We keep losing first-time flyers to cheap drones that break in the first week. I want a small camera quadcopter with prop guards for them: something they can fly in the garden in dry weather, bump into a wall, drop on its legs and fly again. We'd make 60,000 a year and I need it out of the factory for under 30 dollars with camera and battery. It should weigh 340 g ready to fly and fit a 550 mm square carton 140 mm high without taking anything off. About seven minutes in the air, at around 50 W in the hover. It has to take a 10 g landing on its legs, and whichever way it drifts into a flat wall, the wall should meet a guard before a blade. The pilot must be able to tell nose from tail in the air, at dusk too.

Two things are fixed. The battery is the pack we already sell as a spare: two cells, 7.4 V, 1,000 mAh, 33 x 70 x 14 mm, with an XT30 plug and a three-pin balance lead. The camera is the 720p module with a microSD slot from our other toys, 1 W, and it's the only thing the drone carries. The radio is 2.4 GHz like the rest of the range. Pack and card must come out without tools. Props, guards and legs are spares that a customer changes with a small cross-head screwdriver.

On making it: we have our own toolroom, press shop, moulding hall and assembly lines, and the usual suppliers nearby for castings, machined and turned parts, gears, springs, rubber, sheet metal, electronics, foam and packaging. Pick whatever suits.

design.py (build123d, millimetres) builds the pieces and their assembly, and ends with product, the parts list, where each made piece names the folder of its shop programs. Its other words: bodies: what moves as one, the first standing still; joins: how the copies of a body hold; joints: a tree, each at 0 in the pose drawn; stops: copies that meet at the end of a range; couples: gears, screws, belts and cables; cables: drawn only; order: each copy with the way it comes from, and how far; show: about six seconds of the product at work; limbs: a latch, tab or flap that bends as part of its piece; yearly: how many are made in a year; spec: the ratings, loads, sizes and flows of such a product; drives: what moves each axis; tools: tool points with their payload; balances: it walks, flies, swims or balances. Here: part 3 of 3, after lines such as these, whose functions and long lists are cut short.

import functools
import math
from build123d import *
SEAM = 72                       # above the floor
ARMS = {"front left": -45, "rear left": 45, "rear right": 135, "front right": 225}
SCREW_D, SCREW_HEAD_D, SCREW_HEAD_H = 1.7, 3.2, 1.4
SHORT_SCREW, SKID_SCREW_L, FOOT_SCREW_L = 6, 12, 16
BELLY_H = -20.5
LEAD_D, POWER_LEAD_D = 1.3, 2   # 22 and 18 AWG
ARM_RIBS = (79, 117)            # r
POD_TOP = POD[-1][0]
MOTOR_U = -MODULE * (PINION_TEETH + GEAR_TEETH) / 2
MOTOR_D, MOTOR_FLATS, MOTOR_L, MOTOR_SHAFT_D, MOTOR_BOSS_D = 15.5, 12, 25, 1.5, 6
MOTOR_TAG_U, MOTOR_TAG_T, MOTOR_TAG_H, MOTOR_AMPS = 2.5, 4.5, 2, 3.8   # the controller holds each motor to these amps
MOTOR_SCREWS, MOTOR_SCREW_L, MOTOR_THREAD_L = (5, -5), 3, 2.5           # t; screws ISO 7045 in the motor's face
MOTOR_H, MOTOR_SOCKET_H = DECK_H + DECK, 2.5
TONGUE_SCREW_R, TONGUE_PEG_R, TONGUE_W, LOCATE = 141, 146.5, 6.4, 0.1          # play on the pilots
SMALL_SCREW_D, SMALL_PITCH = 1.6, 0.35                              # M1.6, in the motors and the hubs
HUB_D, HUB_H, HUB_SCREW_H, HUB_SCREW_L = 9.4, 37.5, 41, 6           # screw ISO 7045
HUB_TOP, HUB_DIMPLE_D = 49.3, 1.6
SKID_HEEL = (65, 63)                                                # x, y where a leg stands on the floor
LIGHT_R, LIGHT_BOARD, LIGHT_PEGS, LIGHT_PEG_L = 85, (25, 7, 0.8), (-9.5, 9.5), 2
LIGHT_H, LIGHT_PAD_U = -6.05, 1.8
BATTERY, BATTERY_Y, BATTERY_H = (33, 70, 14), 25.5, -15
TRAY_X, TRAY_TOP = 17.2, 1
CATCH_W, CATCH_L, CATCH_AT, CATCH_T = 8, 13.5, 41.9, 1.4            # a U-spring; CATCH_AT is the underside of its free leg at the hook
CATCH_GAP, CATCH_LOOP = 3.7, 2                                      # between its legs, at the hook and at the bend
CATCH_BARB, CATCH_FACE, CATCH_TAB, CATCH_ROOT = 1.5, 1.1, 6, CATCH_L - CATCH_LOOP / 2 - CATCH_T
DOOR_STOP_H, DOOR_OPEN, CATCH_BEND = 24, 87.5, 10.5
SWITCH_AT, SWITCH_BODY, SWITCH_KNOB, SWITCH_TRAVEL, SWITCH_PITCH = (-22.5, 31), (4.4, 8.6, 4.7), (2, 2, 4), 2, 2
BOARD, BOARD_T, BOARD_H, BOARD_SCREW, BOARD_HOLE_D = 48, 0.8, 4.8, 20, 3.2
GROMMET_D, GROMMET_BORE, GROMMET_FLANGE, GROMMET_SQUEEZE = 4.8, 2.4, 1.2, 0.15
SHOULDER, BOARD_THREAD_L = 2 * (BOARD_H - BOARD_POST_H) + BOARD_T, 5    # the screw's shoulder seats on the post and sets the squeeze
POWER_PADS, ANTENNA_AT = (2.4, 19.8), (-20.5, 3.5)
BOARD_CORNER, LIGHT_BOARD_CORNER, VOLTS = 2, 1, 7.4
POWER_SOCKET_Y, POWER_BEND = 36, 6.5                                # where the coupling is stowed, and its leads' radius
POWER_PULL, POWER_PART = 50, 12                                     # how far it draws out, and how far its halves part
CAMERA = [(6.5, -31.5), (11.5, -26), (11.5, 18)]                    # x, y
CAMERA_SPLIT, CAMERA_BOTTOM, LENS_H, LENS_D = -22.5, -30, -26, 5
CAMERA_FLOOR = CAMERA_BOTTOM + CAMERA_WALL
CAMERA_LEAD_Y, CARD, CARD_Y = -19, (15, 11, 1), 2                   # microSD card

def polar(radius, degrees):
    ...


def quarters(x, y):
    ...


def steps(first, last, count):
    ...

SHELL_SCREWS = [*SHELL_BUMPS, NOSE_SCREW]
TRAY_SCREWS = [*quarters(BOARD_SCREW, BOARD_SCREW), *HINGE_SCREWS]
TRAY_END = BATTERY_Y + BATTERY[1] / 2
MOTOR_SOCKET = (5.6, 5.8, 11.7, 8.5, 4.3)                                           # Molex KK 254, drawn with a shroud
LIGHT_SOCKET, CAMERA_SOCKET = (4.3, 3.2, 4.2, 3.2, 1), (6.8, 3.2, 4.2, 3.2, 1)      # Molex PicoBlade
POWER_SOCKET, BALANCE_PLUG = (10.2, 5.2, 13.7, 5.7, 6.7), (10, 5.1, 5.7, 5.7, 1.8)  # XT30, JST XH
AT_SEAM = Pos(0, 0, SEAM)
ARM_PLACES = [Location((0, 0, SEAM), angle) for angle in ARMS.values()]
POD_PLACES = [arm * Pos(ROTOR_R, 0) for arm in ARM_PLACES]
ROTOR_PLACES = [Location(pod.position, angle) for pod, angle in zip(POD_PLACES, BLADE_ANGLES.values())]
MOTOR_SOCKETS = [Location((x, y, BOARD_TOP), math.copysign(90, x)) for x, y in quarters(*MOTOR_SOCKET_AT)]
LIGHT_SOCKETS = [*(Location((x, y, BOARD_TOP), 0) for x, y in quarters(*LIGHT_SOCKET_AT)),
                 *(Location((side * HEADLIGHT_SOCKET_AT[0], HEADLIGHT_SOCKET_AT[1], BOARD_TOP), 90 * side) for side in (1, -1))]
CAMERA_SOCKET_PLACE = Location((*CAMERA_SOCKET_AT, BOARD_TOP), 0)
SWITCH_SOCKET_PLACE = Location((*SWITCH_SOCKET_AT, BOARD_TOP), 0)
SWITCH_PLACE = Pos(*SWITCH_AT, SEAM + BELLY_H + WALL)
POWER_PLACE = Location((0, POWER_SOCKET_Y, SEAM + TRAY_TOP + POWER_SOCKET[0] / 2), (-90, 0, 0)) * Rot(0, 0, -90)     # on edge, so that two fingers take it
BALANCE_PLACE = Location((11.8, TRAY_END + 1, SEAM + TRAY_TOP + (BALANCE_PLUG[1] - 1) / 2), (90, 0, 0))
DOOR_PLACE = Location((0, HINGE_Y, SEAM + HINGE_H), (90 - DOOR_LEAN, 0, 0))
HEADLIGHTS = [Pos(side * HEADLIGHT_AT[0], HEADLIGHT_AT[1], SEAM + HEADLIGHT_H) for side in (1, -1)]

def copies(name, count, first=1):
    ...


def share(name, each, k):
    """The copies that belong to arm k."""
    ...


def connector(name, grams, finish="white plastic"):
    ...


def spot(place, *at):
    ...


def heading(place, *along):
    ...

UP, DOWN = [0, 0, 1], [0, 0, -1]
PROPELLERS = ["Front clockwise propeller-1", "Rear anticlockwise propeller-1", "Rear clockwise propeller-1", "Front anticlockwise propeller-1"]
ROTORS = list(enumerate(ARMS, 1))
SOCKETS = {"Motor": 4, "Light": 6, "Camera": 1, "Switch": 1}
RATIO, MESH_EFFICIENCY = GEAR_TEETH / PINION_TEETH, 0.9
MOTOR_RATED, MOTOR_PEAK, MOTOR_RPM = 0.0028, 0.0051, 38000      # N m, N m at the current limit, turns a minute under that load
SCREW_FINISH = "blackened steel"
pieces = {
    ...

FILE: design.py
    "Camera socket": connector("1.25 mm header, 4 pins, 1 A", 0.1),
    "Camera plug": connector("1.25 mm plug, 4 pins, 1 A", 0.06),
    "Power socket": connector("XT30 socket, 15 A, 30 A peak", 0.8, "yellow plastic"),
    "Power plug": connector("XT30 plug, 15 A, 30 A peak", 0.8, "yellow plastic"),
    "Balance plug": connector("JST XH plug, 3 pins, 3 A", 0.3),
    "Hub screw": {"bought": f"ISO7045 M{SMALL_SCREW_D}x{HUB_SCREW_L}", "finish": SCREW_FINISH},
    "Motor screw": {"bought": f"ISO7045 M{SMALL_SCREW_D}x{MOTOR_SCREW_L}", "finish": SCREW_FINISH},
    "Board screw": {"bought": f"thread-forming shoulder screw for damping grommets, {SCREW_D} x {BOARD_THREAD_L}, shoulder {GROMMET_BORE} x {SHOULDER:.1f}",
                    "material": "cold-heading steel C10C", "finish": SCREW_FINISH,
                    "threads": [{"male": True, "d": SCREW_D, "pitch": -0.75, "from": [0, 0, 0], "to": [0, 0, -BOARD_THREAD_L]}]},
    **{f"{use} screw": {"bought": f"TAPPING {SCREW_D}x{length}", "finish": SCREW_FINISH} for use, length in (("Foot", FOOT_SCREW_L), ("Skid", SKID_SCREW_L))},
    **{f"{use} screw": {"bought": f"TAPPING {SCREW_D}x{SHORT_SCREW}", "finish": SCREW_FINISH}
       for use in ("Shell", "Cap", "Carrier", "Guard", "Cover", "Tray", "Case", "Camera")},
}

# The power coupling is drawn out of the tail on its leads, and parted there
bodies = {"frame": ["Lower shell-1"], "door": ["Battery door-1"], "battery": ["Battery-1", "Balance plug-1"], "coupling": ["Power socket-1"],
          "power plug": ["Power plug-1"], "switch": ["Switch slider-1"]}
joints, couples, drives = [], [], []
joins = [*([f"{side} eye-1", "Upper shell-1", "glue"] for side in ("Left", "Right")),
         *([name, "Lower shell-1", "glue"] for name in (*copies("Headlight", 2), *copies("Light board", 4))),
         ["Battery pad-1", "Battery tray-1", "glue"], ["Memory card-1", "Camera module-1", "press"],
         ["Antenna-1", "Main board-1", "solder"],
         *([name, "Main board-1", "solder"] for name in copies("Motor fuse", 4))]
for use, count in SOCKETS.items():
    for socket, plug in zip(copies(f"{use} socket", count), copies(f"{use} plug", count)):
        joins += [[socket, "Main board-1", "solder"], [plug, socket, "press"]]
for k, arm in ROTORS:
    axis = UP if "anti" in PROPELLERS[k - 1] else DOWN
    bodies[f"{arm} rotor"] = [PROPELLERS[k - 1], *(f"{name}-{k}" for name in ("Rotor shaft", "Main gear", "Spacer", "Hub screw")),
                              *share("Bearing inner ring", 2, k)]
    bodies[f"{arm} motor"] = [f"Motor armature-{k}", f"Pinion-{k}"]
    joints += [{"name": f"{arm} {part}", "type": "hinge", "on": "frame", "moves": f"{arm} {part}", "at": spot(POD_PLACES[k - 1], u, 0, 0), "axis": axis}
               for part, u in (("rotor", 0), ("motor", MOTOR_U))]
    couples.append({"follows": f"{arm} motor", "drive": f"{arm} rotor", "ratio": -RATIO, "between": [f"Pinion-{k}", f"Main gear-{k}"]})
    drives.append({"joint": f"{arm} rotor", "by": [f"Motor can-{k}", f"Motor armature-{k}"], "speed": round(6 * MOTOR_RPM / RATIO, -3),
                   "rated": round(MOTOR_RATED * RATIO * MESH_EFFICIENCY, 3), "peak": round(MOTOR_PEAK * RATIO * MESH_EFFICIENCY, 3)})
    joins += [[f"Spacer-{k}", f"Rotor shaft-{k}", "press"], [f"Pinion-{k}", f"Motor armature-{k}", "press"], [f"Main gear-{k}", f"Rotor shaft-{k}", "press"],
              [f"Hub screw-{k}", f"Rotor shaft-{k}", "glue"],       # low-strength thread-locker
              *([ring, f"Motor carrier-{k}", "press"] for ring in share("Bearing outer ring", 2, k))]

DOOR_OPENED = {"door catch": CATCH_BEND, "door": DOOR_OPEN}
joints += [{"name": "door", "type": "hinge", "on": "frame", "moves": "door", "at": spot(DOOR_PLACE, 0, 0, 0), "axis": [-1, 0, 0], "range": [0, DOOR_OPEN],
            "after": {"door catch": CATCH_BEND}, "holds_by": ["Battery door-1", "Upper shell-1"]},
           {"name": "coupling", "type": "slide", "on": "frame", "moves": "coupling", "at": spot(POWER_PLACE, 0, 0, 0), "axis": [0, 1, 0],
            "range": [0, POWER_PULL], "comes_out": True, "after": DOOR_OPENED, "holds_by": ["Power socket-1", "Battery tray-1"]},
           {"name": "power plug", "type": "slide", "on": "coupling", "moves": "power plug", "at": spot(POWER_PLACE, 0, 0, 0), "axis": [0, 1, 0],
            "range": [0, POWER_PART], "comes_out": True, "after": {**DOOR_OPENED, "coupling": POWER_PULL}, "holds_by": ["Power plug-1", "Power socket-1"]},
           {"name": "battery", "type": "slide", "on": "frame", "moves": "battery", "at": [0, BATTERY_Y, SEAM + BATTERY_H], "axis": [0, 1, 0], "range": [0, 120],
            "comes_out": True, "after": {**DOOR_OPENED, "coupling": POWER_PULL, "power plug": POWER_PART}, "holds_by": ["Battery-1", "Battery door-1"]},
           {"name": "switch", "type": "slide", "on": "frame", "moves": "switch", "at": spot(SWITCH_PLACE, 0, 0, 0), "axis": [0, 1, 0],
            "range": [0, SWITCH_TRAVEL], "holds_by": ["Switch slider-1", "Switch body-1"]}]


def lead(d, colour, *way):
    """A wire through (place, point, direction), ...; a point that isn't on the frame begins with its body."""
    stops = [stop if len(stop) == 4 else ("frame", *stop) for stop in way]
    return {"d": d, "finish": f"{colour} plastic", "through": [[body, spot(place, *at), heading(place, *along)] for body, place, at, along in stops]}


def into_plug(place, size, pin):
    """Where a wire enters its plug."""
    return place, (pin, 0, size[2] + size[4]), (0, 0, -1)


def motor_leads(k):
    pod, arm, socket = POD_PLACES[k - 1], ARM_PLACES[k - 1], MOTOR_SOCKETS[k - 1]
    hand, colours = (-1, ("white", "black")) if "anti" in PROPELLERS[k - 1] else (1, ("red", "blue"))
    top, flat = MOTOR_H + MOTOR_L + MOTOR_TAG_H - 0.6, MOTOR_U + MOTOR_FLATS / 2
    for pin, colour in zip((-1.27, 1.27), colours):
        s = math.copysign(1, hand * pin)        # the leads change tags to turn the other way
        yield lead(LEAD_D, colour, (pod, (MOTOR_U + MOTOR_TAG_U + 0.8, s * MOTOR_TAG_T, top), (1, 0, 0)),
                   (pod, (flat + 2.6, s * MOTOR_TAG_T, POD_TOP - 1.5), (0, 0, -1)),
                   (pod, (flat - 2.5, s * 10, 16), (-1, s * 0.3, -0.3)), (pod, (-24, s * 6.5, 14), (-1, -s * 0.4, -0.15)),
                   (arm, (TONGUE_SCREW_R, s * 1.2, 10.5), (-1, 0, -0.1)), (arm, (ARM_RIBS[1], s * 0.7, 7), (-1, 0, 0)),
                   (arm, (ARM_RIBS[0], s * 0.7, 9), (-1, 0, 0.1)),
                   (arm, (52, 0, 16 + s), (-1, 0, 0.45)),
                   (socket, (pin, -5.5, MOTOR_SOCKET[2] + MOTOR_SOCKET[4] + 5.5 + s * 0.5), (0, 1, 0)), into_plug(socket, MOTOR_SOCKET, pin))


def light_leads(k):
    arm, socket = ARM_PLACES[k - 1], LIGHT_SOCKETS[k - 1]
    outward = math.copysign(1, socket.position.Y)
    for s, colour in ((-1, "red"), (1, "black")):
        yield lead(0.7, colour, (arm, (LIGHT_R + s * LIGHT_PAD_U, 0, LIGHT_H), (0, 0, 1)), (arm, (ARM_RIBS[0] - 1, 0, 2.5 + s * 0.6), (-1, 0, 0)),
                   (arm, (55, 0, 3 + s * 0.8), (-1, 0, 0.1)),
                   (socket, (0.625 * s, 4 * outward, 9.7 + s * 0.3), (0, -outward, 0)), into_plug(socket, LIGHT_SOCKET, 0.625 * s))


def headlight_leads(side, lamp, socket):
    for s, colour in ((-1, "red"), (1, "black")):
        yield lead(0.7, colour, (lamp, (1.25 * s, 0, -4), (0, 0, -1)), (lamp, (1.1 * s, 3.5, -7), (0, 1, 0)), (lamp, (1.1 * s, 8, -7), (0, 1, 0)),
                   (AT_SEAM, (side * 29 + s * 0.5, -22, 1.5), (0.15 * side, 1, 0)),
                   (socket, (0.625 * s, -8.5, 3), (0, 0, 1)), (socket, (0.625 * s, -4.2, 9.5), (0, 1, 0)), into_plug(socket, LIGHT_SOCKET, 0.625 * s))


def camera_leads():
    for pin, colour in zip(steps(-1.5, 1.5, 3), ("yellow", "white", "red", "black")):
        yield lead(0.7, colour, (AT_SEAM, (0.8 * pin, CAMERA_LEAD_Y + 0.7, CAMERA_FLOOR + 2.2), UP), (AT_SEAM, (0.8 * pin, CAMERA_LEAD_Y, BELLY_H), UP),
                   (CAMERA_SOCKET_PLACE, (1.25 * pin, -8, 2), UP), (CAMERA_SOCKET_PLACE, (1.25 * pin, -4, 9.3), (0, 1, 0)),
                   into_plug(CAMERA_SOCKET_PLACE, CAMERA_SOCKET, 1.25 * pin))


def switch_leads():
    for pin, tag in ((-0.625, 0), (0.625, SWITCH_PITCH)):
        yield lead(0.7, "red", (SWITCH_PLACE, (0, tag, SWITCH_BODY[2] + 2.5), UP), (SWITCH_PLACE, (0, tag + 1, 21), UP),
                   (SWITCH_SOCKET_PLACE, (-7, 10.5 + 2 * pin, 1.5), (1, -0.2, 0.1)), (SWITCH_SOCKET_PLACE, (pin, 7.5, 6 + pin), (0, -0.4, 1)),
                   (SWITCH_SOCKET_PLACE, (pin, 3.5, 9.3), (0, -1, 0)), into_plug(SWITCH_SOCKET_PLACE, LIGHT_SOCKET, pin))


def u_turn(start, along, toward, radius):
    """Points and directions along half a circle."""
    start, along, toward = Vector(start), Vector(along), Vector(toward)
    return [(start + along * (radius * s) + toward * (radius * (1 - c)), along * c + toward * s) for c, s in (polar(1, a) for a in steps(0, 180, 4))]


def power_leads():
    """The board's pigtail and the pack's leads, each about 90 long, lie in a loop on either side of the stowed coupling."""
    r, front, back = POWER_BEND, POWER_SOCKET_Y - 0.5, POWER_SOCKET_Y + POWER_SOCKET[2] + POWER_SOCKET[4] + 0.5
    fore, aft, left, right = (0, -1, 0), (0, 1, 0), (1, 0, 0), (-1, 0, 0)
    for pin, colour, pad, top, exit_x in ((2.5, "black", POWER_PADS[0], 21.5, 3.5), (-2.5, "red", -POWER_PADS[0], 24, 6)):
        low = TRAY_TOP + POWER_SOCKET[0] / 2 + pin
        way = [((pad, POWER_PADS[1], BOARD_H + BOARD_T), UP), ((pad, POWER_PADS[1], top - 10), UP), ((pad + 5, POWER_PADS[1] + 8.5, top), (0.55, 0.8, 0)),
               *u_turn((2 * r, front + 5, top), aft, DOWN, (top - low) / 2), *u_turn((2 * r, front, low), fore, right, r)]
        yield lead(POWER_LEAD_D, colour, *((AT_SEAM, *stop) for stop in way), ("coupling", POWER_PLACE, (pin, 0, 0), UP))
        way = [((exit_x, TRAY_END, -5), (0, 0.6, 0.8)), ((exit_x, TRAY_END + 2.4, 2), UP), ((exit_x, TRAY_END, top - 9), (0, -0.15, 1)),
               ((exit_x - 9, TRAY_END - 1, top), (-1, -0.1, 0)), *u_turn((-2 * r, back - 7, top), fore, DOWN, (top - low) / 2),
               *u_turn((-2 * r, back, low), aft, left, r)]
        yield lead(POWER_LEAD_D, colour, *(("battery", AT_SEAM, *stop) for stop in way), ("power plug", *into_plug(POWER_PLACE, POWER_SOCKET, pin)))
    for pin, colour in ((-2.5, "red"), (0, "blue"), (2.5, "black")):
        x, end = BALANCE_PLACE.position.X + pin, BALANCE_PLUG[2] + BALANCE_PLUG[4]
        yield lead(0.8, colour, *(("battery", *stop) for stop in (
            (AT_SEAM, (x, TRAY_END, -6), (0, 0.8, 0.6)), (AT_SEAM, (x, TRAY_END + 3.3, 1), UP), (AT_SEAM, (x, TRAY_END + 3.3, 8), UP),
            (AT_SEAM, (x, TRAY_END - 1, 12.5), fore), (BALANCE_PLACE, (pin, 4.5, end + 4), (0, -1, 0)), into_plug(BALANCE_PLACE, BALANCE_PLUG, pin))))


# Rails. VBAT: 7.4 V from the 2S pack, 8.4 V when full; 8.4 A in hover and 15.5 A at most, through the XT30 and its pigtail to J1.
#        AUX: VBAT through the 0.5 A resettable fuse F1 and the belly switch (J4), 0.3 A, for all but the motors. Switched off, the
#        controller is dead and R11 to R14 hold the gates of all four motors low.
#        3.3 V: 40 mA from U4 for the controller U1, the gyro U2 and the receiver U3.
# Motors 1 to 4: 2 A in hover and 3.5 A at full throttle, switched by Q1 to Q4 through J11 to J14; red and blue leads clockwise, white and
#        black anticlockwise; fuses F11 to F14, 5 A. Blocked, one would draw 17 A: U1 reads each shunt (R21 to R24), holds the motor to 3.8 A, and stops all
#        four when one has been at that limit for 0.3 s with its switch on less than half the time.
# Arm lights (J21 to J24) and headlights (J25, J26): AUX, 20 mA each at most, switched by Q5. Camera: J3, AUX 0.14 A and two triggers. Antenna: J2.
cables = [*(wire for k, _ in ROTORS for wire in (*motor_leads(k), *light_leads(k))),
          *(wire for side, lamp, socket in zip((1, -1), HEADLIGHTS, LIGHT_SOCKETS[4:]) for wire in headlight_leads(side, lamp, socket)),
          *camera_leads(), *switch_leads(), *power_leads()]


def put(names, way=None, travel=15):
    return {"put": names, **({"from": way, "travel": travel} if way else {})}


def group(name, *moves):
    return {"group": name, "steps": list(moves)}


def drive_groups(k):
    outer, inner = share("Bearing outer ring", 2, k), share("Bearing inner ring", 2, k)
    return [group(f"motor {k}", put([f"Motor can-{k}", f"Motor armature-{k}"]), put([f"Pinion-{k}"], DOWN)),
            group(f"spindle {k}", put([f"Rotor shaft-{k}"]), put([f"Main gear-{k}"], UP, 60)),
            group(f"drive {k}", put([f"Motor carrier-{k}"]), put([outer[0], inner[0]], DOWN), put([outer[1], inner[1]], UP), put([f"@motor {k}"], UP, 45),
                  put(share("Motor screw", 2, k), DOWN), put([f"@spindle {k}"], DOWN, 55), put([f"Spacer-{k}"], UP))]


def past_door(names, travel):
    return {**put(names, [0, 1, 0], travel), "aside": {"Battery door-1": [0, 40, -55]}}


# Each lamp, motor, switch and the camera comes with its lead and plug. The pigtail is soldered to the board on the bench, and its
# socket hangs out of the tail until the pack goes in, last of all and with the switch off
order = [
    *(step for k, _ in ROTORS for step in drive_groups(k)),
    group("bay", put(["Battery tray-1"]), put(["Battery pad-1"], [0, 1, 0], 85)),
    group("board", put(["Main board-1"]), put([name for use, count in SOCKETS.items() for name in copies(f"{use} socket", count)], UP), put(["Antenna-1"], UP),
          put(copies("Motor fuse", 4), UP),
          put(copies("Board isolator", 4), UP)),
    group("camera", put(["Camera case-1"]), {"put": ["Camera module-1"], "path": [[0, 1.9, 0], [0, 0, 15]]}, put(["Camera lid-1"], UP),
          put(copies("Case screw", 2), DOWN), put(["Memory card-1"], [1, 0, 0], 30)),
    group("top", put(["Upper shell-1"]), put(["Left eye-1", "Right eye-1"], DOWN, 35), put(copies("Motor cap", 4), UP, 30),
          put(copies("Cap screw", 8), DOWN, 35)),
    group("coupling", put(["Power socket-1"]), put(["Power plug-1"], [0, 1, 0])),
    put(["Lower shell-1"]), put(copies("Light board", 4), DOWN), put(copies("Headlight", 2), UP), put(["Switch body-1", "Switch slider-1"], UP, 30),
    put(["Battery door-1"], UP, 30), {"put": ["@bay"], "path": [[0, 0, 2], [0, -3, 0], [0, 0, 60]]}, put(copies("Tray screw", len(TRAY_SCREWS)), DOWN),
    put(["@board"], UP, 40), put(copies("Board screw", 4), UP),
    *(step for k, _ in ROTORS for step in (put([f"@drive {k}"], UP, 30), put([f"Carrier screw-{k}"], DOWN))),
    put(["@camera"], DOWN), put(copies("Camera screw", 2), DOWN),
    put([name for use, count in SOCKETS.items() for name in copies(f"{use} plug", count)], UP),
    put(["@top"], UP, 60), put(copies("Shell screw", len(SHELL_SCREWS)), DOWN, 25),
    put(copies("Foot", 4), DOWN), put(copies("Foot screw", 12), DOWN, 50),
    put(copies("Light cover", 4), DOWN), put(copies("Cover screw", 4), DOWN),
    put(copies("Skid", 2), DOWN), put(copies("Skid screw", 4), DOWN, 35),
    *(put([f"Guard-{k}"], heading(POD_PLACES[k - 1], 1, 0, 0), 40) for k, _ in ROTORS), put(copies("Guard screw", 4), DOWN),
    put(PROPELLERS, UP), *(put([f"Hub screw-{k}"], heading(ROTOR_PLACES[k - 1], 0, -1, 0)) for k, _ in ROTORS),
    past_door(["Battery-1"], 110), past_door(["Balance plug-1"], 45), past_door(["@coupling"], 60)]


def spin(degrees, seconds, steady=True):
    return {"move": {f"{arm} rotor": angle for arm, angle in zip(ARMS, degrees)}, "seconds": seconds, "steady": steady}


product = {
    "name": "Camera quadcopter with propeller guards",
    "yearly": 60000,
    "pieces": pieces,
    "bodies": bodies,
    "joins": joins,
    "joints": joints,
    "stops": [{"joint": "door", "at": 0, "between": ["Battery door-1", "Upper shell-1"]},
              {"joint": "door", "at": DOOR_OPEN, "between": ["Battery door-1", "Lower shell-1"]},
              *({"joint": "switch", "at": at, "between": ["Switch slider-1", "Switch body-1"]} for at in (0, SWITCH_TRAVEL))],
    "limbs": [{"name": "door catch", "of": "Battery door-1",
               "box": [[-CATCH_W / 2 - 0.1, CATCH_AT - CATCH_GAP + CATCH_LOOP / 2, -CATCH_TAB - 0.1],
                       [CATCH_W / 2 + 0.1, CATCH_AT + CATCH_T + CATCH_BARB + 0.1, CATCH_ROOT]],
               "at": spot(DOOR_PLACE, 0, CATCH_AT - CATCH_GAP + CATCH_LOOP + CATCH_T / 2, CATCH_ROOT), "axis": [-1, 0, 0], "range": [0, CATCH_BEND]}],
    "couples": couples,
    "drives": drives,
    "tools": [{"on": "Camera case-1", "at": [0, CAMERA[0][1], SEAM + LENS_H], "payload_kg": 0}],      # nothing is carried but the camera
    "balances": True,
    "cables": cables,
    "order": order,
    "show": [{"move": {"switch": SWITCH_TRAVEL}, "seconds": 0.3}, {"light": True, "seconds": 0.3}, spin([360] * 4, 1, False), spin([1440] * 4, 1.3),
             spin([2160, 2520, 2520, 2160], 1.1), spin([3240, 3240, 3600, 2880], 1.1), spin([3600, 3600, 3960, 3240], 1, False)],
    "spec": {"grams": 340, "size": [486, 486, 122], "volts": VOLTS, "watts": 50, "run_hours": 0.12,
             # Full lift, and a landing at 10 g on the four legs
             "loads": [*({"on": name, "newtons": 1.8, "way": UP, "at": spot(place, 0, 0, HUB_TOP)} for name, place in zip(PROPELLERS, ROTOR_PLACES)),
                       *({"on": "Skid-1" if x > 0 else "Skid-2", "newtons": 10, "way": UP, "at": [x, y, 0]} for x, y in quarters(*SKID_HEEL))]},
}
